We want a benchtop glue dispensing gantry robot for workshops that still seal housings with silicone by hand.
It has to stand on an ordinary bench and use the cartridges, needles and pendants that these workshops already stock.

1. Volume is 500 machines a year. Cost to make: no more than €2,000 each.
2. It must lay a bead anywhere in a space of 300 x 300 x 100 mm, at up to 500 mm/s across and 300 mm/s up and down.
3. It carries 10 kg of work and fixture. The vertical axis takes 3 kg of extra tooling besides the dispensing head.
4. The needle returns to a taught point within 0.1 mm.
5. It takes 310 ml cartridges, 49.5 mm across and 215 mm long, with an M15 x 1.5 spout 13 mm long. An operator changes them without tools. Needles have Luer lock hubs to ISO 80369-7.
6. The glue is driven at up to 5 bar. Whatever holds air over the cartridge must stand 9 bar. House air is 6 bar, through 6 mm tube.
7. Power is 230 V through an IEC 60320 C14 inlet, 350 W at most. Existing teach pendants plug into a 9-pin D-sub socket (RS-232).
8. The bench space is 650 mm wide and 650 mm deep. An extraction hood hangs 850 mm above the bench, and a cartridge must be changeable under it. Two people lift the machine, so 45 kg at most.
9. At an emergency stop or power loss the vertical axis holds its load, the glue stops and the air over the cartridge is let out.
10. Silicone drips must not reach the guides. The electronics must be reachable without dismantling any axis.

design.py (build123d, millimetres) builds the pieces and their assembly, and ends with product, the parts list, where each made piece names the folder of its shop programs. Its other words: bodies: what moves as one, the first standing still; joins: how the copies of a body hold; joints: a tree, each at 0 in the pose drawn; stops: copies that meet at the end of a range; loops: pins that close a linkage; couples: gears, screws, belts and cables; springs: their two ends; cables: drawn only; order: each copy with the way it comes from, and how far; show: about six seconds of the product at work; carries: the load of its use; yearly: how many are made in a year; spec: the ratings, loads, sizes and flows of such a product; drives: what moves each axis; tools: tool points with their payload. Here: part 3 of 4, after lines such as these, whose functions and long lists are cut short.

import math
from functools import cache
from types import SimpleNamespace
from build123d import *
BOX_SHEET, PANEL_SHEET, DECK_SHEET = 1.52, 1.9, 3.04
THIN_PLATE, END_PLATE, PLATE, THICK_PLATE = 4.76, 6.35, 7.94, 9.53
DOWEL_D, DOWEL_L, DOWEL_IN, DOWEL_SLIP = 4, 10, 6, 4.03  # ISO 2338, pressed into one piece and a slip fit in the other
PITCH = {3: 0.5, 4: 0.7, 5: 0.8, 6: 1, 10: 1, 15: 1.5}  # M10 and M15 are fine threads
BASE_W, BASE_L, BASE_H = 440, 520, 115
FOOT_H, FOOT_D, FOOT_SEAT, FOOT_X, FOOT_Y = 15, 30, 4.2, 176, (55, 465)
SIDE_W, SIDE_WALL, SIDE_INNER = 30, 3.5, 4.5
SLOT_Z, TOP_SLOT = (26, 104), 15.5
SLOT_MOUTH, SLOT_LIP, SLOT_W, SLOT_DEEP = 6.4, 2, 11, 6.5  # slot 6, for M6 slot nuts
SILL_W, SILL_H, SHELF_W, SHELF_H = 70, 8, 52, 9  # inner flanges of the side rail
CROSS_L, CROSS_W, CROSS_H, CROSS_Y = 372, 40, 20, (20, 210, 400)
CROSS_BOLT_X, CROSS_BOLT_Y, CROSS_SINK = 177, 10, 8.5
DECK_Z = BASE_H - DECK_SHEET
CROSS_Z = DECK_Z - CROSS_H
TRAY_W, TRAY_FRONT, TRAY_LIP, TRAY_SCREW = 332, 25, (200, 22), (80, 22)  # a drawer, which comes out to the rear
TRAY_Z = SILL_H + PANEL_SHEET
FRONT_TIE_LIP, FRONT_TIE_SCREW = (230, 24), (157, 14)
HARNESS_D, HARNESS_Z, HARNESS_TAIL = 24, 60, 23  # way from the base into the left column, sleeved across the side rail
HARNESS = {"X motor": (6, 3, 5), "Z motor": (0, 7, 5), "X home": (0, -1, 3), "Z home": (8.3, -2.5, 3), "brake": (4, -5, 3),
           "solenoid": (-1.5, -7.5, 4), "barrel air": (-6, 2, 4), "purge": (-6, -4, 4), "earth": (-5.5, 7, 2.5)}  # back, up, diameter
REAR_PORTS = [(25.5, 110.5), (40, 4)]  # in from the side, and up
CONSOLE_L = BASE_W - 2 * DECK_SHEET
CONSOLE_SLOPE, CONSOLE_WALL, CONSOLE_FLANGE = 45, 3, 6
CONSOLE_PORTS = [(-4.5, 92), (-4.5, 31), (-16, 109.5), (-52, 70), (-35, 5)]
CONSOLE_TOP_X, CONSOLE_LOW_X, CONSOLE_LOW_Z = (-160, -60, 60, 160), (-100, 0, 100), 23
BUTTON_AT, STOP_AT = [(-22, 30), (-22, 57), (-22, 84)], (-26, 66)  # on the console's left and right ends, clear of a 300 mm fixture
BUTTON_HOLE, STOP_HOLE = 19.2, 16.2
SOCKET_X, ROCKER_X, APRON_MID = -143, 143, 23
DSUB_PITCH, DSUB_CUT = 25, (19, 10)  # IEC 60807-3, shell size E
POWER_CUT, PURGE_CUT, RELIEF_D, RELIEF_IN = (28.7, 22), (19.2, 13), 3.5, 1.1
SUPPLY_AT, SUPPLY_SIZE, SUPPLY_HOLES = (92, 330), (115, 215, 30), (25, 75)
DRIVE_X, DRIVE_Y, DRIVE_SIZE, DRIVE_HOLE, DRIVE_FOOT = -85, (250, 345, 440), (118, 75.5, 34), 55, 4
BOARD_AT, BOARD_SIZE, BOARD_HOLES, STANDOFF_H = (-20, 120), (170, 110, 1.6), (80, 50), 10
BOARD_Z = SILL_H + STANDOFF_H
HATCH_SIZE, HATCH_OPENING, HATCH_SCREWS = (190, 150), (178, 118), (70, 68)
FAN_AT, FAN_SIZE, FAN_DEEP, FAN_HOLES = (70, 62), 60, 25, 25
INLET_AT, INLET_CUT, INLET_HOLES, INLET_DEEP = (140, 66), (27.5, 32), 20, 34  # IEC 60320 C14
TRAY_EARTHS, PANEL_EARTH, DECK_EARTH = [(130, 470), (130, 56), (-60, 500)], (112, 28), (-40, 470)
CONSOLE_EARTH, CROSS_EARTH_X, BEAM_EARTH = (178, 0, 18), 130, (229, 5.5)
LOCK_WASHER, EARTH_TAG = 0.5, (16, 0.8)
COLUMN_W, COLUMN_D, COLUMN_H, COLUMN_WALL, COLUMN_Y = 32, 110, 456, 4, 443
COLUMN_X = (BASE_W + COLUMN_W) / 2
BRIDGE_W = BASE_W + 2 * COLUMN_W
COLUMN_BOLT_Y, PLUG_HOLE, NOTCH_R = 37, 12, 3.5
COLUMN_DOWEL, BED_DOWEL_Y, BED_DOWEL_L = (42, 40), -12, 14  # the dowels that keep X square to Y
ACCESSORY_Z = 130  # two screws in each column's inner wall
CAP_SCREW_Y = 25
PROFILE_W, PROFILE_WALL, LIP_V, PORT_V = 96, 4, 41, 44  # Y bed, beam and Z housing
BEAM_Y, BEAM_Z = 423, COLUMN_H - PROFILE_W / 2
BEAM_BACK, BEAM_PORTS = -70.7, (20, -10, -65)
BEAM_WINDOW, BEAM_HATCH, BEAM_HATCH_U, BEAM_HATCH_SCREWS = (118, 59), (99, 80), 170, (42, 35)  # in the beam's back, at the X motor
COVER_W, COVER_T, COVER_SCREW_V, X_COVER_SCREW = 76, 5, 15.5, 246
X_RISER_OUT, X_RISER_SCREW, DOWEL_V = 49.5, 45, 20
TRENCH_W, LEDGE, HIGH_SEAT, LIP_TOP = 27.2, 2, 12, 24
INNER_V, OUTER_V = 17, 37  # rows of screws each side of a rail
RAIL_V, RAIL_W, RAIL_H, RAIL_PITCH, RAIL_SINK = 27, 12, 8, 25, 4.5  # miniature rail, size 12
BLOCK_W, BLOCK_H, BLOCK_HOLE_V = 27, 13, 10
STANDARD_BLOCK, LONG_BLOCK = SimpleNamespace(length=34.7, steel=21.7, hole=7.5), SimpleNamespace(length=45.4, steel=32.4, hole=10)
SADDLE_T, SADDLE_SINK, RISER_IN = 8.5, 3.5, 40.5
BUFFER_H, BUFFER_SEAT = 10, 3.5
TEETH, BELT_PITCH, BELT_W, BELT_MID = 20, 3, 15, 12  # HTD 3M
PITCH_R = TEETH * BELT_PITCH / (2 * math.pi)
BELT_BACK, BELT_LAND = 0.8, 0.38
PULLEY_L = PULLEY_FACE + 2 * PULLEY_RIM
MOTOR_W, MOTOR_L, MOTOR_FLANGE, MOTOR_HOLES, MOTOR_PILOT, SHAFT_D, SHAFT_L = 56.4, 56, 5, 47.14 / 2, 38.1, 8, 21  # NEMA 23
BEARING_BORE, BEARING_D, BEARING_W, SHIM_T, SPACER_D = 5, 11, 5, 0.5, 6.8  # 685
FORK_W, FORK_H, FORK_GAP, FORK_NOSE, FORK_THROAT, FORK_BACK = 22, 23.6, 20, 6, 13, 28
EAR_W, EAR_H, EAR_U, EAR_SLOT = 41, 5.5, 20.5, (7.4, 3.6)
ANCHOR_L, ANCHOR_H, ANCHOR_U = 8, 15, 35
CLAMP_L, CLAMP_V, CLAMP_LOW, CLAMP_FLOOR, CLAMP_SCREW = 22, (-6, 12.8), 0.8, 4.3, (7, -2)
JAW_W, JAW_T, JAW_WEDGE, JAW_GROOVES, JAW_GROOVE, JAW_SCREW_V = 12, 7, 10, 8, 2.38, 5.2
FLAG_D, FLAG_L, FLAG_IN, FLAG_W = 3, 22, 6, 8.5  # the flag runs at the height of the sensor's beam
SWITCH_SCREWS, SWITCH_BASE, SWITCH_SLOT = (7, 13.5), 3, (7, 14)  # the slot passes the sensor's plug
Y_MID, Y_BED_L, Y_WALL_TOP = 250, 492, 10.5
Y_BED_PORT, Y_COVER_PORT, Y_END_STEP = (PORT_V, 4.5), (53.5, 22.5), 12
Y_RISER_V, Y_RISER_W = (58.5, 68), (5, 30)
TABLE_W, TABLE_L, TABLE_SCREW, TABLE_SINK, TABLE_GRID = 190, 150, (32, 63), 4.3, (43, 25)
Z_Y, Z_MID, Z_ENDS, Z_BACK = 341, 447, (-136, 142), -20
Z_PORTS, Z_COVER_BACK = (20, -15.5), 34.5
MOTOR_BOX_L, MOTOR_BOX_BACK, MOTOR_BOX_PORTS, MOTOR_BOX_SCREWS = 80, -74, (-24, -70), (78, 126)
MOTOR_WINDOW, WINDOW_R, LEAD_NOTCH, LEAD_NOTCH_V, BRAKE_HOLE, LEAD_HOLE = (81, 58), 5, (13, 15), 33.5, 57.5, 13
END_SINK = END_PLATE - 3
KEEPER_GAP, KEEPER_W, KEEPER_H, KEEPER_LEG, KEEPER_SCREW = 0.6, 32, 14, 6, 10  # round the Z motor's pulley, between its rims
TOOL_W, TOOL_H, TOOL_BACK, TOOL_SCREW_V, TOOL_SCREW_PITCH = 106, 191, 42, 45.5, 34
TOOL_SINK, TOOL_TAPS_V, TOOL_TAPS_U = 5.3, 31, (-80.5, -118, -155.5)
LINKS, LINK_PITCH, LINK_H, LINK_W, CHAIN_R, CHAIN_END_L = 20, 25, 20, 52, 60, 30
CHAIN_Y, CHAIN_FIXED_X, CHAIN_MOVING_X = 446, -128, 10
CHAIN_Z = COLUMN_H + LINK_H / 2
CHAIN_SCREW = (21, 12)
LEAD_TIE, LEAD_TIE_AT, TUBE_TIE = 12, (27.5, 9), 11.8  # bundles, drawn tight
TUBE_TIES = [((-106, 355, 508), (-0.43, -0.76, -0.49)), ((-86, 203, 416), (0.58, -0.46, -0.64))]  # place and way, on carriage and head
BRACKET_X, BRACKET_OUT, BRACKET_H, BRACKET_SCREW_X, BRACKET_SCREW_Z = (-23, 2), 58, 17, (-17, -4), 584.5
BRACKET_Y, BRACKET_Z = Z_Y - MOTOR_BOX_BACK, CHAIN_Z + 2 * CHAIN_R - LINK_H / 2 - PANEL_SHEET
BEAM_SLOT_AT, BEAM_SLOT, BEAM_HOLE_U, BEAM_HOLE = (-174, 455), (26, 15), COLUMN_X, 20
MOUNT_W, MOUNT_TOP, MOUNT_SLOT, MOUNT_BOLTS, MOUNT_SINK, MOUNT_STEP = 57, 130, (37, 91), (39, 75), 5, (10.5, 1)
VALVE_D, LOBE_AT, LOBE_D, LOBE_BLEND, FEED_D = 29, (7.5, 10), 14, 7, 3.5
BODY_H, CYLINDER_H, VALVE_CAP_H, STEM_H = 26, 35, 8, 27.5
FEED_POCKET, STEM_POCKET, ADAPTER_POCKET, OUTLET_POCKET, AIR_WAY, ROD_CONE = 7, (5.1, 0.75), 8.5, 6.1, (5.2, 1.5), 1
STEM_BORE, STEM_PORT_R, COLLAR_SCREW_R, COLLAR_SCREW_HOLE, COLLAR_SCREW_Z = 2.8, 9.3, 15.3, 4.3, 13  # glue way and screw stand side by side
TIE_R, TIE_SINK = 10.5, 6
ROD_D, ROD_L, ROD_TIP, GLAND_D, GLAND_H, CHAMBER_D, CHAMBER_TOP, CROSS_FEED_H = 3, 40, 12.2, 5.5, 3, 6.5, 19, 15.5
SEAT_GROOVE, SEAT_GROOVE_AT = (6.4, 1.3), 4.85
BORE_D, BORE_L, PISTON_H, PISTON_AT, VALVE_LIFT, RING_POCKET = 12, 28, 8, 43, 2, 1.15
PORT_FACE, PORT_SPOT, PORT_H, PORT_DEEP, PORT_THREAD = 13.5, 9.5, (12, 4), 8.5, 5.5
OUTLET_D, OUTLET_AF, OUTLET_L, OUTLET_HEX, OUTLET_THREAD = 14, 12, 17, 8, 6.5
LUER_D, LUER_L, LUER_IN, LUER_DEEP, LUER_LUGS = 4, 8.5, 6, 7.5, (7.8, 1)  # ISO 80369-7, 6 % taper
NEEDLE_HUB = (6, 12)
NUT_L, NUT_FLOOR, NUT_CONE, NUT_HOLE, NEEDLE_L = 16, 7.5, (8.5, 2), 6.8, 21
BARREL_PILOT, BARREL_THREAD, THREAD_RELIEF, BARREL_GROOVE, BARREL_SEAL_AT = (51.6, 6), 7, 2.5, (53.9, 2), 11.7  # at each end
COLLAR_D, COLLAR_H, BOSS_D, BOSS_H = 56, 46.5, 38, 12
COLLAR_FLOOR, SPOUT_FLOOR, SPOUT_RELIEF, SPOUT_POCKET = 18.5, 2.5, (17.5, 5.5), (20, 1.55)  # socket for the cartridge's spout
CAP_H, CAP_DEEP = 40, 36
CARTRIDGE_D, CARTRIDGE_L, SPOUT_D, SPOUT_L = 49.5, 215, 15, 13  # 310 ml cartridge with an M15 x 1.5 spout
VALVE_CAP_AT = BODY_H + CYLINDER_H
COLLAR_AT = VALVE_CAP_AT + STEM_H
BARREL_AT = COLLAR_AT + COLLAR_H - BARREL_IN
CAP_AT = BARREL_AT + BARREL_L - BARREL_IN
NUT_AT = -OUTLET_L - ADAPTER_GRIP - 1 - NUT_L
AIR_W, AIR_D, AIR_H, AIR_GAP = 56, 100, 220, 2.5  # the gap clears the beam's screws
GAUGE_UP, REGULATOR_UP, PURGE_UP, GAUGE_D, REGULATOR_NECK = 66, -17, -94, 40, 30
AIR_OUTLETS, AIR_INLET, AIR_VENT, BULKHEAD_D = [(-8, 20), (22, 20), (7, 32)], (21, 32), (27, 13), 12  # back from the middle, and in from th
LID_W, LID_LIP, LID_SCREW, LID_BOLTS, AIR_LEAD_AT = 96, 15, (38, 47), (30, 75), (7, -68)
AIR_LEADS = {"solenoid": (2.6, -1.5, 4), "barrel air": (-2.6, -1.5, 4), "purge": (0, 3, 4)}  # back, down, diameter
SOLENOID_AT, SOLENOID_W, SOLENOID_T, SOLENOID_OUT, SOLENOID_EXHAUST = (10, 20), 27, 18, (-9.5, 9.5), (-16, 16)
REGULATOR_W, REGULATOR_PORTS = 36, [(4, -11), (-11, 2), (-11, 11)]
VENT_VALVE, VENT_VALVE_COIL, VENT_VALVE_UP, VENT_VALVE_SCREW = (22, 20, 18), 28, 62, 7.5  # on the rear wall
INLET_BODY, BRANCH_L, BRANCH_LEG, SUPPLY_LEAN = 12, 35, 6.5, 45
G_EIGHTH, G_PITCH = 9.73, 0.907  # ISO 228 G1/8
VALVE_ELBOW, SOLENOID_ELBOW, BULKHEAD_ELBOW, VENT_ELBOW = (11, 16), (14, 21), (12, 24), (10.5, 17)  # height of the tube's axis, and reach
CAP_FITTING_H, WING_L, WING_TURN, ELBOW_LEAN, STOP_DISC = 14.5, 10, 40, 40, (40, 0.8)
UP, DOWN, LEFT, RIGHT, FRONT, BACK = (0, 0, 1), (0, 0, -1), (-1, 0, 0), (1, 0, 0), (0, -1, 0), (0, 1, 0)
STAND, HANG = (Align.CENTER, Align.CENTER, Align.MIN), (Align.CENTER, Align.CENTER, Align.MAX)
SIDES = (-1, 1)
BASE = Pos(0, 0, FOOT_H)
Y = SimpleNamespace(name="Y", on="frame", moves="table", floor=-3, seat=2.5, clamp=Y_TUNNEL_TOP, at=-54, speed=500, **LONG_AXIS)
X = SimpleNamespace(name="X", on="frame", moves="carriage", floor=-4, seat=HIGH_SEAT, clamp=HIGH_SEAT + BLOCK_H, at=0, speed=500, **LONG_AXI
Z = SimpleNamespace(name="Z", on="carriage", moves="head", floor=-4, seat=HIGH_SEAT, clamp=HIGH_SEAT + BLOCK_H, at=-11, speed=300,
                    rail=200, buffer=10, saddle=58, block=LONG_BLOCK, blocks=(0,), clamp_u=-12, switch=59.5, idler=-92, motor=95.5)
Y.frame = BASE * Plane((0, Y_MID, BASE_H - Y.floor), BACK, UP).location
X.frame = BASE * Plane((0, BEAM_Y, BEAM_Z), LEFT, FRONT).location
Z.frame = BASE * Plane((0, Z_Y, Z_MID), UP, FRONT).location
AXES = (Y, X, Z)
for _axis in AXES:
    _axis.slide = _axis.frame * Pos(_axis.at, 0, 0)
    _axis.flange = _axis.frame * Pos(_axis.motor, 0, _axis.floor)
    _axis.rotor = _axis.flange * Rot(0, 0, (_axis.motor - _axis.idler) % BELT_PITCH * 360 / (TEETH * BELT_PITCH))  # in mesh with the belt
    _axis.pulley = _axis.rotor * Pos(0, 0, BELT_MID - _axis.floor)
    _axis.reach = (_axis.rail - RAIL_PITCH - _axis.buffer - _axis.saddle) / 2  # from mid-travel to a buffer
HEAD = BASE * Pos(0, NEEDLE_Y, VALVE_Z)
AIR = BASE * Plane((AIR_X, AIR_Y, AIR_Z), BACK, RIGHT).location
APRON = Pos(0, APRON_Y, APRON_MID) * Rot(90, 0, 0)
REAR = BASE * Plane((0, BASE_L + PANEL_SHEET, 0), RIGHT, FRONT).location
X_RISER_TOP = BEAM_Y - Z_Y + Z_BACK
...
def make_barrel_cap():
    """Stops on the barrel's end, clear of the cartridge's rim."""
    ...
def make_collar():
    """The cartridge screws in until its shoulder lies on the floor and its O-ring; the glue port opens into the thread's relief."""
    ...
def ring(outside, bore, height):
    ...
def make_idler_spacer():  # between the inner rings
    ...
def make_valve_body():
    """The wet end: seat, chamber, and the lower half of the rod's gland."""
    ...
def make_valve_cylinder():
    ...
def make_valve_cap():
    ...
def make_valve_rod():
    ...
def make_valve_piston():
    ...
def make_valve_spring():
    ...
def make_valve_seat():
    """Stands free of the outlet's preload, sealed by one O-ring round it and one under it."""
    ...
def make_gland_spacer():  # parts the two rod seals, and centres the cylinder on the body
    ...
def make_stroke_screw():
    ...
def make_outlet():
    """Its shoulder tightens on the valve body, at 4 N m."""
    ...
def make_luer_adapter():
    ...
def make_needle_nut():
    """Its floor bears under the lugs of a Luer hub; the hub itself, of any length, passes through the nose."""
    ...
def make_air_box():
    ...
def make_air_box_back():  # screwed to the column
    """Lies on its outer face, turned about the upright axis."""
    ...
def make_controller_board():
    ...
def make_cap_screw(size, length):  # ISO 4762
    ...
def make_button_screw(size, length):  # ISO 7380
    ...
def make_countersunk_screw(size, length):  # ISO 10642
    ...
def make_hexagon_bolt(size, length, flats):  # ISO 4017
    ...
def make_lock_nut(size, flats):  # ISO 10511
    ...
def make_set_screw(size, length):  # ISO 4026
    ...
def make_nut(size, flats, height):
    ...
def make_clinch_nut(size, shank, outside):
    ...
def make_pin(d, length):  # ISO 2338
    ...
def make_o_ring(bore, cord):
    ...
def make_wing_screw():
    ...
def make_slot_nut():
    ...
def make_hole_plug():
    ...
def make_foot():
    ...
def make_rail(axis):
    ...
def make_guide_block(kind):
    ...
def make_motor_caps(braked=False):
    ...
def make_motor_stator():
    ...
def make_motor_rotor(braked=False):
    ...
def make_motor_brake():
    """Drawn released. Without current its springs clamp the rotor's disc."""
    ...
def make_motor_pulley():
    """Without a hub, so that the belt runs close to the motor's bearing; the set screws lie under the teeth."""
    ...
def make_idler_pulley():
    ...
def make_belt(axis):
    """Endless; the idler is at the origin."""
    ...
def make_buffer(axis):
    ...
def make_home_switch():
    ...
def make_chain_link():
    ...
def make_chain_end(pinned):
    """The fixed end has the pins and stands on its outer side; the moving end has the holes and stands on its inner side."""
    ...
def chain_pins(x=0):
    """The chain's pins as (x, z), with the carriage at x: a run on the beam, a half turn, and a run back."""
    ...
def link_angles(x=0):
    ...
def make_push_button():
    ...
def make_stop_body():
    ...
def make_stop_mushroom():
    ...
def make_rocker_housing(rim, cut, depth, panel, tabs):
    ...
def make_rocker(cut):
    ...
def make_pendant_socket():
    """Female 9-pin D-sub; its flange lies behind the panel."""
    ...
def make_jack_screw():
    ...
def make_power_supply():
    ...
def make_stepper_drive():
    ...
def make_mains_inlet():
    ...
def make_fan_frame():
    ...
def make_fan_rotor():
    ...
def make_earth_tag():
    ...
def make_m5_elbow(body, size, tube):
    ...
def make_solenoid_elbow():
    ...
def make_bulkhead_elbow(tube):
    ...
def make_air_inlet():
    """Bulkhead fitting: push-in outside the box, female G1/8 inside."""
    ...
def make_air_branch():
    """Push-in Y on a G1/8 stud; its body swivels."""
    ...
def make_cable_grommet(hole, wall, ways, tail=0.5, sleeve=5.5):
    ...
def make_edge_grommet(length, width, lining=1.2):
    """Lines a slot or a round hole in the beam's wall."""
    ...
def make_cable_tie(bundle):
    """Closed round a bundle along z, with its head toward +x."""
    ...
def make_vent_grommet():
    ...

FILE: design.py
def make_cap_fitting():
    with BuildPart() as fitting:
        turned((0, -4), (5, -4), (5, 0), (9, 0), (9, 12), (6, 12), (6, 13), (8, 13), (8, CAP_FITTING_H), (0, CAP_FITTING_H))
        hexagon(10, 0, 5)
        Hole(2.5 / 2)
        round_bar(4.1, 3, CAP_FITTING_H, Mode.SUBTRACT)
    return fitting.part


def make_silencer():
    with BuildPart() as silencer:
        round_bar(G_EIGHTH, -6, 0)
        hexagon(12, 0, 4)
        round_bar(10, 4, 8)
    return silencer.part


def make_solenoid_valve():
    """The spool lies along y; outlets at -x, supply and exhausts at +x."""
    with BuildPart() as valve:
        Box(SOLENOID_W, 60, SOLENOID_T, align=HANG)
        slab(-13, 13, -42, 35, 0.3 - SOLENOID_T, -0.3)
        slab(-12, 12, -68, -42, 0.2 - SOLENOID_T, -0.2)  # coil
        drilled([(-SOLENOID_W / 2, y, -SOLENOID_T / 2) for y in SOLENOID_OUT], LEFT, G_EIGHTH, 8)
        drilled([(SOLENOID_W / 2, y, -SOLENOID_T / 2) for y in (0, *SOLENOID_EXHAUST)], RIGHT, G_EIGHTH, 8)
        drilled([(x - SOLENOID_AT[0], y - SOLENOID_AT[1], 0) for x, y, _ in solenoid_holes(0)], UP, 3.3, SOLENOID_T)
    return valve.part


def make_vent_valve():
    """With current it joins the regulator to the barrel; without, it shuts the regulator off and vents the barrel through the coil's core."""
    long, wide, high = VENT_VALVE
    with BuildPart() as valve:
        Box(*VENT_VALVE, align=STAND)
        slab(long / 2, long / 2 + VENT_VALVE_COIL, 0.5 - wide / 2, wide / 2 - 0.5, 0.5, high - 0.5)
        drilled([(long / 2 + VENT_VALVE_COIL, 0, high / 2)], RIGHT, 2, 6)
        for s in SIDES:
            drilled([(0, s * wide / 2, high / 2)], (0, s, 0), 5, 6)
        drilled([(s * VENT_VALVE_SCREW, 0, 0) for s in SIDES], DOWN, 3, 6)
    return valve.part


def make_gauge_case():
    with BuildPart() as case:
        turned((0, 3.2), (1.5, 3.2), (1.5, 1), (38, 1), (38, 6), (42, 6), (45, 3), (45, 0), (GAUGE_D, 0),
               (GAUGE_D, -20), (11, -20), (11, -30), (4.1, -30), (4.1, -20), (0, -20))
    return case.part


def make_gauge_dial():
    with BuildPart() as dial:
        round_bar(38, 1, 1.6)
        Hole(1)
        with Locations((0, 0, 1.6)):
            with PolarLocations(16.5, 21, -45, 270, endpoint=True):
                Box(2, 0.4, 0.6, mode=Mode.SUBTRACT)
            with PolarLocations(15.5, 6, -45, 270, endpoint=True):
                Box(4, 0.7, 0.6, mode=Mode.SUBTRACT)
    return dial.part


def make_gauge_pointer():
    with BuildPart() as pointer:
        round_bar(4, 1.6, 3.2)
        with BuildSketch(Plane.XY.offset(2.6)):
            Polygon((-6, -1), (15, -0.3), (15, 0.3), (-6, 1), align=None, rotation=225)
        extrude(amount=0.4)
        Hole(1.5 / 2, 5)
    return pointer.part


def make_gauge_window():
    with BuildPart() as window:
        round_bar(38, 4.5, 5.5)
    return window.part


def make_regulator_body():
    with BuildPart() as body:
        Box(REGULATOR_W, REGULATOR_W, REGULATOR_W, align=HANG)
        fillet(body.edges().filter_by(Axis.Z), 5)
        round_bar(REGULATOR_NECK, 0, 11)
        round_bar(10, 0, 28)  # spindle
        for p, tube in zip(REGULATOR_PORTS, (6, 4, 4)):  # push-in ports: supply, barrel, gauge
            drilled([(*p, -REGULATOR_W)], DOWN, tube + 0.1, 12)
    return body.part


def make_regulator_knob():
    with BuildPart() as knob:
        turned((0, 28), (10, 28), (10, 11), (29, 11), (29, 16), (27, 38), (24, 40), (20, 40), (19, 38.5), (0, 38.5))
        with Locations((0, 0, 30)), PolarLocations(14.5, 12):
            Cylinder(1.6, 22, mode=Mode.SUBTRACT)
    return knob.part


def make_regulator_nut():
    with BuildPart() as nut:
        round_bar(39, 0, 8)
        with PolarLocations(20.3, 12):
            Hole(1.8)
        Hole(REGULATOR_NECK / 2)
    return nut.part


def make_cartridge():
    """Full, with its tip cut off; the hollow above the plunger takes the air."""
    with BuildPart() as cartridge:
        round_bar(CARTRIDGE_D, 0, CARTRIDGE_L)
        round_bar(SPOUT_D, -SPOUT_L, 0)
        round_bar(CARTRIDGE_D - 3, 185, CARTRIDGE_L, Mode.SUBTRACT)
        round_bar(9, -SPOUT_L, 0, Mode.SUBTRACT)
    return cartridge.part


def make_needle():
    """The lugs stand on z = 0; the nut draws the hub's female Luer taper onto the adapter."""
    (lugs, top), (hub, long), end = LUER_LUGS, NEEDLE_HUB, -NEEDLE_L - NUT_FLOOR
    mouth = LUER_D + 0.06 * LUER_IN
    with BuildPart() as needle:
        turned((1.2, end), (1.65, end), (1.65, top - long), (hub / 2, top - long), (hub, top - long + 3), (hub, 0), (lugs, 0), (lugs, top),
               (mouth, top), (mouth - 0.06 * LUER_DEEP, top - LUER_DEEP), (1.2, top - LUER_DEEP - 1))
        for s in SIDES:
            slab(-lugs, lugs, s * (hub / 2 + 0.1), s * lugs, 0, top, Mode.SUBTRACT)
    return needle.part


# ---------------------------------------------------------------- places


def placed(point, along, way):
    """A place at the point, with its x axis along and its z axis the way."""
    return Plane(point, along, way).location


def copies(piece, frame, points, way=UP):
    return [frame * facing(p, way) * piece for p in points]


def at_each(piece, places, up=0):
    return [place * Pos(0, 0, up) * piece for place in places]


def both_ends(piece, frame, points):
    """At the points facing +x, and at their mirror images facing -x."""
    return [c for s in SIDES for c in copies(piece, frame, [(s * x, y, z) for x, y, z in points], (s, 0, 0))]


def on_axes(piece, points, way=UP, axes=AXES):
    return [c for axis in axes for c in copies(piece, axis.frame, points(axis), way)]


def on_saddles(piece, points, way=UP, axes=AXES):
    return [c for axis in axes for c in copies(piece, axis.slide, points(axis), way)]


def buffer_holes(axis, above):
    holes = rail_holes(axis, axis.seat + RAIL_H + above)
    return holes[:2] + holes[-2:]


def bearing_seats(axis):
    return [(axis.idler, 0, BELT_MID - PULLEY_L / 2), (axis.idler, 0, BELT_MID + PULLEY_L / 2 - BEARING_W)]


def on_end(side, at, out=0):
    """On the outer face of the console's left or right end."""
    return BASE * placed((side * (BASE_W / 2 + out), *at), FRONT, (side, 0, 0))


def on_apron(x, out=0):
    return BASE * Pos(x, 0, 0) * APRON * Pos(0, 0, out)


def on_air_box(up, out=0):
    return AIR * placed((-AIR_D / 2 - out, up, AIR_W / 2), UP, LEFT)


INLET = REAR * Pos(*INLET_AT, 0) * Rot(0, 180, 0)
EARTH_STUDS = {
    **{name: BASE * Pos(*p, TRAY_Z) * Rot(0, 0, turn) for name, p, turn in zip(("main", "front", "rear"), TRAY_EARTHS, (0, 180, 0))},
    "panel": REAR * Pos(*PANEL_EARTH, PANEL_SHEET) * Rot(0, 0, -90),
    "deck": BASE * placed((*DECK_EARTH, DECK_Z), RIGHT, DOWN),
}
EARTH_SCREWS = {
    "console": BASE * placed(CONSOLE_EARTH, DOWN, BACK),
    "frame": BASE * placed((CROSS_EARTH_X, CROSS_W, CROSS_Z + CROSS_H / 2), UP, BACK),
    "beam": X.frame * placed((BEAM_EARTH[0], PROFILE_W / 2, BEAM_EARTH[1]), UP, BACK),
}
EARTHS = {**EARTH_STUDS, **EARTH_SCREWS}
FAN = REAR * Pos(*FAN_AT, PANEL_SHEET)
SOLENOID = AIR * Pos(*SOLENOID_AT, AIR_W - BOX_SHEET)
SOLENOID_ELBOWS = [SOLENOID * placed((s * SOLENOID_W / 2, y, -SOLENOID_T / 2), DOWN, (s, 0, 0)) * Rot(0, 0, -lean)
                   for s, y, lean in ((-1, SOLENOID_OUT[0], 0), (-1, SOLENOID_OUT[1], 0), (1, 0, SUPPLY_LEAN))]
BARREL_VENT = AIR * placed((AIR_D / 2 - BOX_SHEET, VENT_VALVE_UP, AIR_W / 2), BACK, LEFT)
VENT_ELBOWS = [BARREL_VENT * placed((0, s * VENT_VALVE[1] / 2, VENT_VALVE[2] / 2), along, (0, s, 0)) for s, along in ((1, LEFT), (-1, UP))]
BULKHEADS = [AIR * placed((x, AIR_H / 2, z), UP, BACK) for x, z in AIR_OUTLETS]
AIR_IN, VENT = [AIR * placed((x, -AIR_H / 2, z), DOWN, FRONT) for x, z in (AIR_INLET, AIR_VENT)]
VALVE_ELBOWS = [HEAD * placed((-PORT_FACE, 0, z), UP, LEFT) * Rot(0, 0, -ELBOW_LEAN) for z in (BODY_H + PORT_H[0], VALVE_CAP_AT + PORT_H[1])]
X_COVER_BACK = BEAM_Y - COLUMN_Y + COLUMN_D / 2
MOTOR_BOX_END = Z_ENDS[1] - MOTOR_BOX_L
COLUMN_BOLTS = [(COLUMN_Y + s * COLUMN_BOLT_Y, z) for s in SIDES for z in SLOT_Z]
LEAD_TIES = [BASE * placed((x - LEAD_TIE_AT[0], CHAIN_Y + LEAD_TIE_AT[1], z), UP, RIGHT)
             for x, z in ((CHAIN_FIXED_X, CHAIN_Z), (CHAIN_MOVING_X, CHAIN_Z + 2 * CHAIN_R))]
CHAIN_HOLES = [(x - CHAIN_SCREW[0], CHAIN_Y + s * CHAIN_SCREW[1], z) for x, z in ((CHAIN_FIXED_X, COLUMN_H), (CHAIN_MOVING_X, BRACKET_Z + PANEL_SHEET)) for s in SIDES]


if __name__ == "__main__":
    cap = {size: make_cap_screw(*size) for size in [(3, 8), (3, 10), (3, 16), (3, 20), (3, 60), (4, 10), (4, 20), (4, 45), (5, 12), (5, 16), (6, 10), (6, 20)]}
    button = {size: make_button_screw(*size) for size in [(3, 6), (3, 8), (3, 10), (4, 6), (4, 8), (4, 10), (4, 12), (4, 16), (4, 35)]}
    grub, clinch_m3, clinch_m4 = make_set_screw(3, 3), make_clinch_nut(3, 4.2, 6.3), make_clinch_nut(4, 5.4, 7.9)
    earth_stud, lock_washer = make_pin(4, 12), ring(8, 4.3, LOCK_WASHER)
    y_end_plate, slot_nut, dowel = make_y_end_plate(), make_slot_nut(), make_pin(DOWEL_D, DOWEL_L)
    long_belt, clamp_jaw, link, wing_screw = make_belt(Y), make_clamp_jaw(), make_chain_link(), make_wing_screw()

    assembly = Compound(children=[
        BASE * placed((BASE_W / 2, 0, 0), BACK, UP) * make_right_side_rail(),  # Right side rail-1
        BASE * placed((-BASE_W / 2, 0, 0), BACK, UP) * make_left_side_rail(),  # Left side rail-1
        *copies(make_cross_member(), BASE, [(0, y, CROSS_Z) for y in CROSS_Y]),  # Cross member
        *copies(cap[6, 20], BASE, [p for y in CROSS_Y for p in corners(CROSS_BOLT_X, CROSS_BOLT_Y, DECK_Z - CROSS_SINK, (0, y))]),  # Cross member screw
        *copies(dowel, BASE, [(s * CROSS_BOLT_X, y, CROSS_Z - DOWEL_IN) for s in SIDES for y in CROSS_Y]),  # Frame dowel
        *copies(make_pin(DOWEL_D, BED_DOWEL_L), BASE, [(s * OUTER_V, CROSS_Y[-1] + BED_DOWEL_Y, DECK_Z - DOWEL_IN) for s in SIDES]),  # Bed dowel
        *copies(make_foot(), BASE, [(s * FOOT_X, y, 0) for y in FOOT_Y for s in SIDES]),  # Foot
        *copies(cap[5, 12], BASE, [(s * FOOT_X, y, -FOOT_SEAT) for y in FOOT_Y for s in SIDES], DOWN),  # Foot screw
        BASE * Pos(0, 0, DECK_Z) * make_deck(),  # Deck-1
        BASE * Pos(0, 0, SILL_H) * make_floor_tray(),  # Floor tray-1
        *copies(clinch_m4, REAR, [(s * TRAY_SCREW[0], TRAY_SCREW[1], 2 * PANEL_SHEET) for s in SIDES]),  # Lip clinch nut
        *copies(button[4, 8], REAR, [(s * TRAY_SCREW[0], TRAY_SCREW[1], 0) for s in SIDES], DOWN),  # Tray screw
        BASE * Pos(0, 0, SILL_H) * make_front_tie(),  # Front tie-1
        *copies(button[4, 8], BASE, [(s * FRONT_TIE_SCREW[0], FRONT_TIE_SCREW[1], TRAY_Z) for s in SIDES]),  # Front tie screw
        REAR * make_rear_panel(),  # Rear panel-1
        *copies(button[4, 10], REAR, [(s * (BASE_W / 2 - t), z, 0) for t, z in REAR_PORTS for s in SIDES], DOWN),  # Rear panel screw

        BASE * make_console(),  # Console-1
        BASE * placed((-BASE_W / 2, 0, 0), BACK, RIGHT) * make_left_console_end(),  # Left console end-1
        BASE * placed((CONSOLE_L / 2, 0, 0), BACK, RIGHT) * make_right_console_end(),  # Right console end-1
        *both_ends(button[3, 8], BASE, [(BASE_W / 2, *p) for p in CONSOLE_PORTS]),  # Console end screw
        *copies(cap[4, 45], BASE, [(x, CROSS_W, CROSS_Z + CROSS_H / 2) for x in CONSOLE_TOP_X], BACK),  # Console top screw
        *copies(button[4, 8], BASE, [(x, PANEL_SHEET, CONSOLE_LOW_Z) for x in CONSOLE_LOW_X], BACK),  # Console low screw
        *at_each(make_push_button(), [on_end(-1, p) for p in BUTTON_AT]),  # Push button
        *at_each(make_nut(19, 22, 3), [on_end(-1, p) for p in BUTTON_AT], -DECK_SHEET - 3),  # Push button nut
        on_end(1, STOP_AT) * ring(STOP_DISC[0], STOP_HOLE, STOP_DISC[1]),  # Emergency stop disc-1
        on_end(1, STOP_AT, STOP_DISC[1]) * make_stop_body(),  # Emergency stop-1
        on_end(1, STOP_AT, STOP_DISC[1]) * make_stop_mushroom(),  # Emergency stop head-1
        on_end(1, STOP_AT, -DECK_SHEET - 3) * make_nut(16, 19, 3),  # Emergency stop nut-1

        on_apron(ROCKER_X) * make_rocker_housing((31, 25), POWER_CUT, 17, CONSOLE_WALL, (10, 2, 6.3, 9)),  # Power switch-1
        on_apron(ROCKER_X) * make_rocker(POWER_CUT),  # Power rocker-1
        on_apron(SOCKET_X, -CONSOLE_WALL) * make_pendant_socket(),  # Pendant socket-1
        *copies(make_jack_screw(), on_apron(SOCKET_X), [(s * DSUB_PITCH / 2, 0, 0) for s in SIDES]),  # Jack screw

        INLET * make_mains_inlet(),  # Mains inlet-1
        *copies(button[3, 8], INLET, [(s * INLET_HOLES, 0, 3) for s in SIDES]),  # Inlet screw
        *copies(clinch_m3, INLET, [(s * INLET_HOLES, 0, -PANEL_SHEET) for s in SIDES], DOWN),  # Inlet clinch nut
        FAN * make_fan_frame(),  # Fan-1
        FAN * make_fan_rotor(),  # Fan rotor-1
        *copies(button[4, 35], FAN, corners(FAN_HOLES, FAN_HOLES, -PANEL_SHEET), DOWN),  # Fan screw
        *copies(make_lock_nut(4, 7), FAN, corners(FAN_HOLES, FAN_HOLES, FAN_DEEP)),  # Fan nut
        *[place * Pos(0, 0, -DECK_SHEET if name == "deck" else -PANEL_SHEET) * earth_stud for name, place in EARTH_STUDS.items()],  # Earth stud
        *at_each(lock_washer, EARTHS.values()),  # Toothed washer
        *at_each(make_earth_tag(), EARTHS.values(), LOCK_WASHER),  # Earth tag
        *at_each(make_nut(4, 7, 3.2), EARTH_STUDS.values(), LOCK_WASHER + EARTH_TAG[1]),  # Earth nut
        *at_each(button[4, 6], EARTH_SCREWS.values(), LOCK_WASHER + EARTH_TAG[1]),  # Earth screw
        BASE * Pos(*SUPPLY_AT, TRAY_Z) * make_power_supply(),  # Power supply-1
        *copies(lock_washer, BASE, corners(*SUPPLY_HOLES, SILL_H, SUPPLY_AT), DOWN),  # Supply washer
        *copies(button[4, 6], BASE, corners(*SUPPLY_HOLES, SILL_H - LOCK_WASHER, SUPPLY_AT), DOWN),  # Supply screw
        *copies(make_stepper_drive(), BASE, [(DRIVE_X, y, TRAY_Z) for y in DRIVE_Y]),  # Stepper driver
        *copies(button[4, 10], BASE, drive_holes(TRAY_Z + DRIVE_FOOT)),  # Driver screw
        *copies(clinch_m4, BASE, drive_holes(SILL_H), DOWN),  # Tray clinch nut
        BASE * Pos(*BOARD_AT, BOARD_Z) * make_controller_board(),  # Controller board-1
        *copies(make_nut(3, 5.5, STANDOFF_H), BASE, board_holes(SILL_H, BOARD_AT)),  # Standoff
        *copies(button[3, 6], BASE, board_holes(SILL_H - PANEL_SHEET, BOARD_AT), DOWN),  # Standoff screw
        BASE * Pos(*BOARD_AT, SILL_H - PANEL_SHEET) * make_board_hatch(),  # Board hatch-1
        *copies(button[4, 8], BASE, corners(*HATCH_SCREWS, SILL_H - PANEL_SHEET, BOARD_AT), DOWN),  # Hatch screw
        *copies(clinch_m4, BASE, corners(*HATCH_SCREWS, TRAY_Z, BOARD_AT)),  # Hatch clinch nut
        *copies(button[3, 6], BASE, board_holes(BOARD_Z + BOARD_SIZE[2], BOARD_AT)),  # Board screw

        *on_axes(make_rail(Y), lambda a: pair(0, RAIL_V, a.seat), axes=(Y, X)),  # Long rail
        *copies(make_rail(Z), Z.frame, pair(0, RAIL_V, Z.seat)),  # Short rail
        *on_axes(cap[3, 8], lambda a: rail_holes(a, a.seat + RAIL_H - RAIL_SINK)[2:-2]),  # Rail screw
        *on_saddles(make_guide_block(STANDARD_BLOCK), lambda a: [p for u in a.blocks for p in pair(u, RAIL_V, a.seat)], axes=(Y, X)),  # Guide block
        *copies(make_guide_block(LONG_BLOCK), Z.slide, pair(0, RAIL_V, Z.seat)),  # Long guide block
        *on_saddles(cap[3, 8], lambda a: block_holes(a, a.seat + BLOCK_H + SADDLE_T - SADDLE_SINK)),  # Block screw
        *on_axes(make_buffer(Y), lambda a: buffer_holes(a, 0), axes=(Y, X)),  # Large buffer
        *copies(make_buffer(Z), Z.frame, buffer_holes(Z, 0)),  # Small buffer
        *on_axes(cap[3, 16], lambda a: buffer_holes(a, BUFFER_SEAT)),  # Buffer screw
        *at_each(make_motor_caps(), [Y.flange, X.flange]),  # Motor end caps
        *at_each(make_motor_stator(), [Y.flange, X.flange]),  # Motor stator
        *at_each(make_motor_rotor(), [Y.rotor, X.rotor]),  # Motor rotor
        Z.flange * make_motor_caps(braked=True),  # Z motor end caps-1
        Z.flange * make_motor_stator(),  # Z motor stator-1
        Z.rotor * make_motor_rotor(braked=True),  # Z motor rotor-1
        Z.flange * Pos(0, 0, -MOTOR_L) * make_motor_brake(),  # Z motor brake-1
        *on_axes(cap[4, 10], lambda a: corners(MOTOR_HOLES, MOTOR_HOLES, a.floor - MOTOR_FLANGE, (a.motor, 0)), DOWN),  # Motor screw
        *at_each(make_motor_pulley(), [a.pulley for a in AXES]),  # Motor pulley
        *[a.pulley * facing((0, SHAFT_D / 2 + 2.5, 0), BACK) * grub for a in AXES],  # Flat set screw, thread lock
        *[a.pulley * facing((SHAFT_D / 2 + 3, 0, 0), RIGHT) * grub for a in AXES],  # Hub set screw, thread lock
        *on_axes(make_idler_fork(), lambda a: [(a.idler, 0, 0)]),  # Idler fork
        *on_axes(cap[3, 10], lambda a: pair(a.idler - EAR_U, INNER_V, LEDGE + EAR_H)),  # Fork screw
        *on_axes(make_pin(BEARING_BORE, 24), lambda a: [(a.idler, 0, BELT_MID - FORK_H / 2)]),  # Idler pin
        *on_axes(make_idler_pulley(), lambda a: [(a.idler, 0, BELT_MID)]),  # Idler pulley
        *on_axes(ring(6.9, BEARING_BORE, BEARING_W), bearing_seats),  # Bearing inner ring
        *on_axes(ring(BEARING_D, 7.3, BEARING_W), bearing_seats),  # Bearing outer ring
        *on_axes(make_idler_spacer(), lambda a: [(a.idler, 0, BELT_MID - PULLEY_L / 2 + BEARING_W)]),  # Idler spacer
        *on_axes(ring(7, BEARING_BORE + 0.1, SHIM_T), lambda a: [(a.idler, 0, BELT_MID - PULLEY_L / 2 - SHIM_T), (a.idler, 0, BELT_MID + PULLEY_L / 2)]),  # Shim washer
        *on_axes(make_tension_anchor(), lambda a: [(a.idler - ANCHOR_U, 0, LEDGE)]),  # Tension anchor
        *on_axes(cap[3, 20], lambda a: pair(a.idler - ANCHOR_U, INNER_V, LEDGE + ANCHOR_H)),  # Anchor screw
        *on_axes(make_hexagon_bolt(4, 20, 7), lambda a: [(a.idler - ANCHOR_U - ANCHOR_L / 2, 0, BELT_MID)], LEFT),  # Tension screw
        *on_axes(long_belt, lambda a: [(a.idler, 0, BELT_MID - BELT_W / 2)], axes=(Y, X)),  # Long belt
        Z.frame * Pos(Z.idler, 0, BELT_MID - BELT_W / 2) * make_belt(Z),  # Short belt-1
        Y.slide * make_low_belt_clamp(),  # Low belt clamp-1
        *on_saddles(make_belt_clamp(), lambda a: [(a.clamp_u, 0, 0)], axes=(X, Z)),  # Belt clamp
        *copies(make_countersunk_screw(3, 10), Y.slide, clamp_holes(Y, 0)),  # Low clamp screw
        *on_saddles(cap[3, 10], lambda a: clamp_holes(a, SADDLE_SINK), axes=(X, Z)),  # Clamp screw
        *[a.slide * placed((a.clamp_u, PITCH_R - BELT_LAND, BELT_MID), RIGHT, BACK) * clamp_jaw for a in AXES],  # Clamp jaw
        Y.slide * Pos(Y.clamp_u, JAW_SCREW_V, JAW_TOP + 6) * make_set_screw(4, 6),  # Low jaw set screw, thread lock-1
        *on_saddles(make_set_screw(4, 12), lambda a: [(a.clamp_u, JAW_SCREW_V, JAW_TOP + 12)], axes=(X, Z)),  # Jaw set screw, thread lock
        *on_saddles(make_pin(FLAG_D, FLAG_L), lambda a: [(a.clamp_u + CLAMP_L / 2 - FLAG_IN, 0, FLAG_W)], RIGHT),  # Flag pin
        *on_axes(make_home_switch(), lambda a: [(a.switch, 0, 0)]),  # Home sensor
        *on_axes(button[3, 6], lambda a: [(a.switch + u, 0, SWITCH_BASE) for u in SWITCH_SCREWS]),  # Sensor screw

        Y.frame * make_y_bed(),  # Y bed-1
        *copies(button[4, 16], Y.frame, [p for y in CROSS_Y for p in pair(y - Y_MID, OUTER_V, LEDGE)]),  # Y bed screw
        Y.frame * make_y_cover(),  # Y cover-1
        *[Y.frame * placed((u, 0, 0), BACK, RIGHT) * y_end_plate for u in (-Y_BED_L / 2 - THIN_PLATE, Y_BED_L / 2)],  # Y end plate
        *both_ends(button[4, 12], Y.frame, pair(Y_BED_L / 2 + THIN_PLATE, *Y_BED_PORT)),  # Y end screw
        *both_ends(button[3, 10], Y.frame, pair(Y_BED_L / 2 + THIN_PLATE, *Y_COVER_PORT)),  # Y cover screw
        Y.slide * make_y_saddle(),  # Y saddle-1
        Y.slide * Pos(0, 0, Y_RISER_W[1]) * make_table(),  # Table-1
        *copies(cap[4, 10], Y.slide, corners(*TABLE_SCREW, Y_RISER_W[1] + PLATE - TABLE_SINK)),  # Table screw

        BASE * Pos(-COLUMN_X, COLUMN_Y, 0) * make_left_column(),  # Left column-1
        BASE * Pos(COLUMN_X, COLUMN_Y, 0) * make_right_column(),  # Right column-1
        *[BASE * placed((s * (BASE_W / 2 - SLOT_LIP), *p), BACK, (s, 0, 0)) * slot_nut for s in SIDES for p in COLUMN_BOLTS],  # Slot nut
        *both_ends(cap[6, 10], BASE, [(BASE_W / 2 + COLUMN_WALL, *p) for p in COLUMN_BOLTS]),  # Column screw
        *both_ends(dowel, BASE * Pos(0, COLUMN_Y, 0), pair(BASE_W / 2 - DOWEL_IN, *COLUMN_DOWEL)),  # Column dowel
        *both_ends(button[4, 6], BASE * Pos(0, COLUMN_Y, 0), pair(-BASE_W / 2, COLUMN_BOLT_Y, ACCESSORY_Z)),  # Accessory screw
        *both_ends(make_hole_plug(), BASE, [(BRIDGE_W / 2, *p) for p in COLUMN_BOLTS]),  # Hole plug
        BASE * placed((SIDE_W - BASE_W / 2, COLUMN_Y, HARNESS_Z), BACK, RIGHT) * make_cable_grommet(HARNESS_D, SIDE_INNER, HARNESS.values(), HARNESS_TAIL),  # Harness grommet-1
        AIR * placed((*AIR_LEAD_AT, AIR_W + AIR_GAP), RIGHT, DOWN) * make_cable_grommet(LEAD_HOLE, COLUMN_WALL, AIR_LEADS.values()),  # Lead grommet-1
        X.frame * make_beam(),  # Beam-1
        X.frame * Pos(BEAM_HATCH_U, 0, BEAM_BACK - PANEL_SHEET) * make_beam_hatch(),  # Beam hatch-1
        *copies(button[3, 6], X.frame, corners(*BEAM_HATCH_SCREWS, BEAM_BACK - PANEL_SHEET, (BEAM_HATCH_U, 0)), DOWN),  # Beam hatch screw
        BASE * Pos(*BEAM_SLOT_AT, COLUMN_H) * make_edge_grommet(*BEAM_SLOT),  # Slot grommet-1
        BASE * facing((-BEAM_HOLE_U, BEAM_SLOT_AT[1], COLUMN_H - PROFILE_W), DOWN) * make_edge_grommet(BEAM_HOLE, BEAM_HOLE),  # Beam grommet-1
        *both_ends(button[4, 12], X.frame, ports(BRIDGE_W / 2, BEAM_PORTS)),  # Beam screw
        *copies(make_column_cap(), BASE, [(s * COLUMN_X, COLUMN_Y, COLUMN_H) for s in SIDES]),  # Column cap
        *copies(button[3, 6], BASE, corners(COLUMN_X, CAP_SCREW_Y, COLUMN_H + PANEL_SHEET, (0, COLUMN_Y))),  # Column cap screw
        X.frame * Pos(0, 0, X_COVER_BACK) * make_x_cover(),  # X cover-1
        *copies(button[3, 10], X.frame, corners(X_COVER_SCREW, COVER_SCREW_V, X_COVER_BACK + COVER_T)),  # X cover screw
        X.slide * make_x_saddle(),  # X saddle-1
        *copies(make_pin(DOWEL_D, DOWEL_L), X.slide, [(s * DOWEL_V, -X_RISER_SCREW, X_RISER_TOP - DOWEL_IN) for s in SIDES]),  # Saddle dowel

        BASE * Pos(CHAIN_FIXED_X, CHAIN_Y, CHAIN_Z) * make_chain_end(pinned=True),  # Chain fixed end-1
        *[BASE * Pos(x, CHAIN_Y, z) * Rot(0, -turn, 0) * link for (x, z), turn in zip(chain_pins(), link_angles())],  # Chain link
        BASE * Pos(CHAIN_MOVING_X, CHAIN_Y, CHAIN_Z + 2 * CHAIN_R) * Rot(0, 180, 0) * make_chain_end(pinned=False),  # Chain moving end-1
        *copies(button[4, 8], BASE, raised(CHAIN_HOLES, UP, 2)),  # Chain screw
        *at_each(make_cable_tie(LEAD_TIE), LEAD_TIES),  # Lead tie
        *at_each(make_cable_tie(TUBE_TIE), [BASE * facing(*tie) for tie in TUBE_TIES]),  # Tube tie
        BASE * Pos(0, BRACKET_Y, BRACKET_Z) * make_chain_bracket(),  # Chain bracket-1
        *copies(clinch_m4, BASE, raised(CHAIN_HOLES[2:], DOWN, PANEL_SHEET), DOWN),  # Bracket clinch nut
        *copies(button[4, 6], BASE, [(x, BRACKET_Y + PANEL_SHEET, BRACKET_SCREW_Z) for x in BRACKET_SCREW_X], BACK),  # Bracket screw

        Z.frame * make_z_housing(),  # Z housing-1
        *copies(cap[4, 10], Z.frame, z_mounts(Z_BACK + PROFILE_WALL)),  # Z housing screw
        Z.frame * make_motor_box(),  # Motor box-1
        *copies(cap[4, 10], Z.frame, box_mounts(Z_BACK + PROFILE_WALL)),  # Motor box screw
        Z.frame * placed((MOTOR_BOX_END, 0, 0), FRONT, LEFT) * make_motor_box_floor(),  # Motor box floor-1
        *copies(button[3, 8], Z.frame, ports(MOTOR_BOX_END - PANEL_SHEET, MOTOR_BOX_PORTS), LEFT),  # Box floor screw
        Z.frame * placed((Z_ENDS[1], 0, 0), BACK, RIGHT) * make_z_top_plate(),  # Z top plate-1
        *copies(cap[3, 8], Z.frame, ports(Z_ENDS[1] + END_PLATE - END_SINK, Z_PORTS + MOTOR_BOX_PORTS), RIGHT),  # Z top screw
        Z.frame * Pos(Z.motor, 0, BELT_MID) * make_belt_keeper(),  # Belt keeper-1
        *copies(cap[3, 8], Z.frame, pair(Z_ENDS[1] + END_PLATE - END_SINK, KEEPER_SCREW, BELT_MID), RIGHT),  # Keeper screw
        Z.frame * placed((Z_ENDS[0], 0, 0), FRONT, LEFT) * make_z_bottom_plate(),  # Z bottom plate-1
        *copies(cap[3, 8], Z.frame, ports(Z_ENDS[0] - END_PLATE + END_SINK, Z_PORTS), LEFT),  # Z bottom screw
        Z.frame * Pos(sum(Z_ENDS) / 2, 0, Z_COVER_BACK) * make_z_cover(),  # Z cover-1
        *copies(button[3, 10], Z.frame, [p for u, s in zip(Z_ENDS, SIDES) for p in pair(u + s * END_PLATE / 2, COVER_SCREW_V, Z_COVER_BACK + COVER_T)]),  # Z cover screw
        Z.slide * make_z_saddle(),  # Z saddle-1
        Z.slide * Pos(0, 0, TOOL_BACK) * make_tool_plate(),  # Tool plate-1
        *copies(cap[5, 16], Z.slide, corners(TOOL_SCREW_PITCH / 2, TOOL_SCREW_V, TOOL_BACK + THICK_PLATE - TOOL_SINK)),  # Tool plate screw

        HEAD * placed((0, MOUNT_FACE, 0), LEFT, BACK) * make_head_back_plate(),  # Head back plate-1
        *copies(ring(10, 5.3, MOUNT_STEP[1]), HEAD, [(0, MOUNT_FACE, z) for z in MOUNT_BOLTS], BACK),  # Head washer
        *copies(make_hexagon_bolt(5, 16, 8), HEAD, [(0, MOUNT_FACE, z) for z in MOUNT_BOLTS], FRONT),  # Head screw
        HEAD * Pos(0, 0, -PLATE) * make_foot_plate(),  # Foot plate-1
        HEAD * Pos(0, 0, MOUNT_TOP - PLATE) * make_ring_plate(),  # Ring plate-1
        *copies(cap[3, 10], HEAD, mount_holes(MOUNT_BACK - MOUNT_SINK), BACK),  # Head plate screw
        HEAD * placed((0, -OUTLET_D / 2 - WING_L, -PLATE / 2), RIGHT, FRONT) * wing_screw,  # Wing screw-1
        HEAD * placed((0, -COLLAR_D / 2 - WING_L, MOUNT_TOP - PLATE / 2), RIGHT, FRONT) * Rot(0, 0, WING_TURN) * wing_screw,  # Wing screw-2
        HEAD * make_valve_body(),  # Valve body-1
        HEAD * facing(PLUG_AT, PLUG_WAY) * make_set_screw(4, 4),  # Valve plug screw, thread sealant-1
        HEAD * Pos(0, 0, OUTLET_THREAD) * make_valve_seat(),  # Valve seat-1
        HEAD * Pos(0, 0, OUTLET_THREAD + SEAT_GROOVE_AT) * make_o_ring(6, 1),  # Seat O-ring-1
        HEAD * Pos(0, 0, OUTLET_THREAD - RING_POCKET / 2) * make_o_ring(3, 1.5),  # Outlet O-ring-1
        HEAD * Pos(0, 0, BODY_H) * make_valve_cylinder(),  # Valve cylinder-1
        HEAD * Pos(0, 0, BODY_H - 1) * make_gland_spacer(),  # Gland spacer-1
        *copies(make_o_ring(ROD_D, 1.5), HEAD, [(0, 0, BODY_H + 2 * s) for s in SIDES]),  # Rod O-ring
        *copies(make_o_ring(4, 1.5), HEAD, [(*LOBE_AT, z - RING_POCKET / 2) for z in (BODY_H, VALVE_CAP_AT)]),  # Feed O-ring
        HEAD * Pos(0, 0, ROD_TIP) * make_valve_rod(),  # Valve rod-1
        HEAD * Pos(0, 0, PISTON_AT) * make_valve_piston(),  # Valve piston-1
        HEAD * Pos(0, 0, PISTON_AT + PISTON_H / 2) * make_o_ring(9, 1.5),  # Piston O-ring-1
        HEAD * Pos(0, 0, PISTON_AT + PISTON_H) * make_valve_spring(),  # Valve spring-1
        HEAD * Pos(0, 0, VALVE_CAP_AT - RING_POCKET / 2) * make_o_ring(BORE_D, 1.5),  # Cylinder O-ring-1
        HEAD * Pos(0, 0, VALVE_CAP_AT) * make_valve_cap(),  # Valve cap-1
        *copies(cap[3, 60], HEAD, tie_holes(TIE_SINK), DOWN),  # Valve tie screw
        HEAD * Pos(0, 0, ROD_TIP + ROD_L + VALVE_LIFT) * make_stroke_screw(),  # Stroke screw-1
        HEAD * Pos(0, 0, VALVE_CAP_AT + VALVE_CAP_H) * ring(9, 5.2, 1),  # Stroke seal washer-1
        HEAD * Pos(0, 0, VALVE_CAP_AT + VALVE_CAP_H + 1) * make_nut(5, 8, 2.5),  # Stroke lock nut-1
        *at_each(make_m5_elbow(10.5, VALVE_ELBOW, 6), VALVE_ELBOWS),  # Valve elbow
        HEAD * make_outlet(),  # Outlet-1
        HEAD * Pos(0, 0, RING_POCKET / 2 - OUTLET_L) * make_o_ring(5, 1.5),  # Adapter O-ring-1
        HEAD * Pos(0, 0, -OUTLET_L) * make_luer_adapter(),  # Luer adapter-1
        HEAD * Pos(0, 0, NUT_AT + NUT_FLOOR) * make_needle(),  # Needle-1
        HEAD * Pos(0, 0, NUT_AT) * make_needle_nut(),  # Needle nut-1
        HEAD * Pos(*COLLAR_SCREW, COLLAR_AT + COLLAR_SCREW_Z) * ring(7, 4.1, 1),  # Collar seal washer-1
        HEAD * Pos(*COLLAR_SCREW, COLLAR_AT + COLLAR_SCREW_Z + 1) * cap[4, 20],  # Collar screw-1
        HEAD * Pos(*STEM_PORT, COLLAR_AT - STEM_POCKET[1] / 2) * make_o_ring(3, 1),  # Stem O-ring-1
        HEAD * Pos(0, 0, COLLAR_AT) * make_collar(),  # Collar-1
        HEAD * Pos(0, 0, COLLAR_AT + COLLAR_FLOOR - SPOUT_POCKET[1] / 2) * make_o_ring(SPOUT_D, 2),  # Spout O-ring-1
        *copies(make_o_ring(51, 1.5), HEAD, [(0, 0, COLLAR_AT + COLLAR_H - BARREL_SEAL_AT), (0, 0, CAP_AT + BARREL_SEAL_AT)]),  # Barrel O-ring
        HEAD * Pos(0, 0, BARREL_AT) * make_barrel(),  # Barrel-1
        HEAD * Pos(0, 0, COLLAR_AT + COLLAR_FLOOR) * make_cartridge(),  # Glue cartridge-1
        HEAD * Pos(0, 0, CAP_AT) * make_barrel_cap(),  # Barrel cap-1
        HEAD * Pos(0, 0, CAP_AT + CAP_H) * make_cap_fitting(),  # Cap fitting-1

        AIR * make_air_box(),  # Air box-1
        AIR * Pos(0, 0, AIR_W) * Rot(0, 180, 0) * make_air_box_back(),  # Air box back-1
        *copies(ring(8, 4.3, AIR_GAP), AIR, corners(*LID_BOLTS, AIR_W)),  # Air box spacer
        *copies(button[4, 8], AIR, corners(*LID_BOLTS, AIR_W - BOX_SHEET), DOWN),  # Air box back screw
        *[c for s in SIDES for c in copies(clinch_m3, AIR, [(i * LID_SCREW[0], s * (LID_H / 2 - BOX_SHEET), LID_SCREW[1]) for i in SIDES], (0, -s, 0))],  # Air box clinch nut
        *[c for s in SIDES for c in copies(button[3, 6], AIR, [(i * LID_SCREW[0], s * AIR_H / 2, LID_SCREW[1]) for i in SIDES], (0, s, 0))],  # Air box screw
        on_air_box(GAUGE_UP) * make_gauge_case(),  # Gauge case-1
        on_air_box(GAUGE_UP) * make_gauge_dial(),  # Gauge dial-1
        on_air_box(GAUGE_UP) * make_gauge_pointer(),  # Gauge pointer-1
        on_air_box(GAUGE_UP) * make_gauge_window(),  # Gauge window-1
        on_air_box(GAUGE_UP, -BOX_SHEET - 5) * ring(46, GAUGE_D, 5),  # Gauge nut-1
        on_air_box(REGULATOR_UP, -BOX_SHEET) * make_regulator_body(),  # Regulator-1
        on_air_box(REGULATOR_UP, -BOX_SHEET) * make_regulator_knob(),  # Regulator knob-1
        on_air_box(REGULATOR_UP) * make_regulator_nut(),  # Regulator nut-1
        on_air_box(PURGE_UP) * make_rocker_housing((21, 15), PURGE_CUT, 12.5, BOX_SHEET, (7, 1, 4.8, 7.5)),  # Purge switch-1
        on_air_box(PURGE_UP) * make_rocker(PURGE_CUT),  # Purge rocker-1
        *at_each(make_bulkhead_elbow(6), BULKHEADS[:2]),  # Bulkhead elbow
        BULKHEADS[2] * make_bulkhead_elbow(4),  # Small bulkhead elbow-1
        AIR_IN * Pos(0, 0, -BOX_SHEET) * make_air_inlet(),  # Air inlet-1
        AIR * placed((AIR_INLET[0], BRANCH_Y, AIR_INLET[1]), RIGHT, BACK) * make_air_branch(),  # Air branch-1
        *at_each(make_nut(BULKHEAD_D, 14, 3), [*[place * Pos(0, 0, -BOX_SHEET - 3) for place in BULKHEADS], AIR_IN]),  # Bulkhead nut
        VENT * make_vent_grommet(),  # Vent grommet-1
        SOLENOID * make_solenoid_valve(),  # Solenoid valve-1
        *copies(make_pin(3, 25), AIR, solenoid_holes(AIR_W), DOWN),  # Solenoid stud
        *copies(make_nut(3, 5.5, 2.4), AIR, solenoid_holes(AIR_W - BOX_SHEET - SOLENOID_T), DOWN),  # Solenoid nut

        *at_each(make_solenoid_elbow(), SOLENOID_ELBOWS),  # Solenoid elbow
        *copies(make_silencer(), SOLENOID, [(SOLENOID_W / 2, y, -SOLENOID_T / 2) for y in SOLENOID_EXHAUST], RIGHT),  # Silencer
        BARREL_VENT * make_vent_valve(),  # Barrel air valve-1
        *copies(button[3, 6], BARREL_VENT, [(s * VENT_VALVE_SCREW, 0, -BOX_SHEET) for s in SIDES], DOWN),  # Air valve screw
        *at_each(make_m5_elbow(9.2, VENT_ELBOW, 4), VENT_ELBOWS),  # Air valve elbow
    ])


# ---------------------------------------------------------------- pieces

SILVER, GREY, BLUE, BLACK, RED = "#ccd3d9 anodised", "#b4bcc2 anodised", "#14a5dc anodised", "black plastic", "#d5202a plastic"
PROFILE, BAR, SHEET_ALLOY, SHEET_STEEL, STAINLESS = "aluminium 6063-T6", "aluminium 6061-T6", "aluminium 5052-H32", "steel DC01", "stainless steel 303"


def thread(male, d, z0, z1, pitch=None, at=(0, 0)):
    return {"male": male, "d": d, "pitch": pitch or PITCH[d], "from": [*at[:2], z0], "to": [*at[:2], z1]}


def port(d, mouth, way, depth, pitch=None):
    return {"male": False, "d": d, "pitch": pitch or PITCH[d], "from": list(mouth), "to": list(raised([mouth], way, -depth)[0])}


def made(material, finish, *names):
    return {name: {"folder": name.lower().replace(" ", "_"), "material": material, "finish": finish} for name in names}


def standard(size, *names):
    return {name: {"bought": size, "finish": "stainless steel"} for name in names}


def bought(name, material, finish, grams, *threads, **more):
    return {"bought": name, "material": material, "finish": finish, "grams": grams, **({"threads": list(threads)} if threads else {}), **more}


GUIDE, LONG_GUIDE = "profile rail and carriage 12, miniature, standard, 2.8 kN", "profile rail and carriage 12, miniature, long, 3.7 kN"
MOTOR = "stepper motor NEMA 23, 56 long, 1.2 N m, 2.8 A, 8 mm shaft with flat"
BRAKED_MOTOR = MOTOR + ", with power-off brake 1 N m, 24 V 9 W"
CHAIN = "cable chain 15 x 40, closed, R60, with end brackets"
BUTTON = "panel push button 19 mm, momentary, flush, 5 A"
STOP = "emergency stop 16 mm, 30 mm mushroom, twist release, 2 NC, 3 A"
POWER_SWITCH, PURGE_SWITCH = "lit rocker switch 31 x 25, 2 pole, 250 V 16 A", "rocker switch 21 x 15, 1 pole, 250 V 6 A"
COOLING_FAN, GAUGE = "fan 60 x 25, 24 V 2 W", "panel pressure gauge 40, 0 to 10 bar, 4 mm push-in"
REGULATOR = "miniature air regulator 0.5 to 8 bar, panel mount, push-in ports"

PIECES = {
    **made(PROFILE, SILVER, "Right side rail", "Left side rail", "Console", "Y bed", "Y saddle", "Left column", "Right column", "Beam", "X cover", "X saddle",
           "Z housing", "Z cover", "Z saddle", "Motor box"),
    **made(PROFILE, GREY, "Y cover"),
    **made(BAR, SILVER, "Y end plate", "Z top plate", "Z bottom plate", "Tool plate"),
    **made(BAR, GREY, "Table"),
    **made(BAR, "aluminium", "Cross member", "Idler fork", "Tension anchor", "Clamp jaw", "Idler spacer", "Belt keeper",
           "Barrel", "Barrel cap", "Collar", "Valve piston"),
    **made("aluminium 7075-T6", "aluminium", "Belt clamp", "Low belt clamp"),
    **made(BAR, BLUE, "Head back plate", "Foot plate", "Ring plate", "Valve body", "Valve cylinder", "Valve cap", "Outlet"),
    **made(SHEET_ALLOY, SILVER, "Left console end", "Right console end", "Column cap", "Motor box floor", "Beam hatch"),
    **made(SHEET_ALLOY, GREY, "Deck"),
    **made(SHEET_STEEL, "#d5dade paint", "Rear panel", "Air box", "Air box back"),
    **made("galvanised steel DX51D", "zinc steel", "Floor tray", "Front tie", "Board hatch", "Chain bracket"),
    **made(STAINLESS, "stainless steel", "Luer adapter", "Needle nut", "Stroke screw"),
    **made("stainless steel 420", "stainless steel", "Valve rod"),
    **made("acetal (POM)", "white plastic", "Valve seat", "Gland spacer"),
    **made("spring steel", "steel", "Valve spring"),
    **made("FR4", "green plastic", "Controller board"),
    **standard("ISO4762 M3x8", "Rail screw", "Block screw", "Z top screw", "Z bottom screw", "Keeper screw"),
    **standard("ISO4762 M3x10", "Fork screw", "Clamp screw", "Head plate screw"),
    **standard("ISO4762 M3x16", "Buffer screw"),
    **standard("ISO4762 M3x20", "Anchor screw"),
    **standard("ISO4762 M3x60", "Valve tie screw"),
    **standard("ISO4762 M4x10", "Table screw", "Z housing screw", "Motor box screw", "Motor screw"),
    **standard("ISO4762 M4x20", "Collar screw"),
    **standard("ISO4017 M4x20", "Tension screw"),
    **standard("ISO4017 M5x16", "Head screw"),
    **standard("ISO7089 M5", "Head washer"),
    **standard("ISO4762 M4x45", "Console top screw"),
    **standard("ISO4762 M5x12", "Foot screw"),
    **standard("ISO4762 M5x16", "Tool plate screw"),
    **standard("ISO4762 M6x10", "Column screw"),
    **standard("ISO4762 M6x20", "Cross member screw"),
    **standard("ISO7380 M3x6", "Standoff screw", "Board screw", "Sensor screw", "Column cap screw", "Air box screw", "Beam hatch screw", "Air valve screw"),
    **standard("ISO7380 M3x8", "Console end screw", "Inlet screw", "Box floor screw"),
    **standard("ISO7380 M3x10", "Y cover screw", "X cover screw", "Z cover screw"),
    **standard("ISO7380 M4x6", "Supply screw", "Earth screw", "Bracket screw", "Accessory screw"),
    **standard("ISO7380 M4x8", "Tray screw", "Hatch screw", "Front tie screw", "Console low screw", "Chain screw", "Air box back screw"),
    **standard("ISO7380 M4x10", "Rear panel screw", "Driver screw"),
    **standard("ISO7380 M4x12", "Y end screw", "Beam screw"),
    **standard("ISO7380 M4x16", "Y bed screw"),
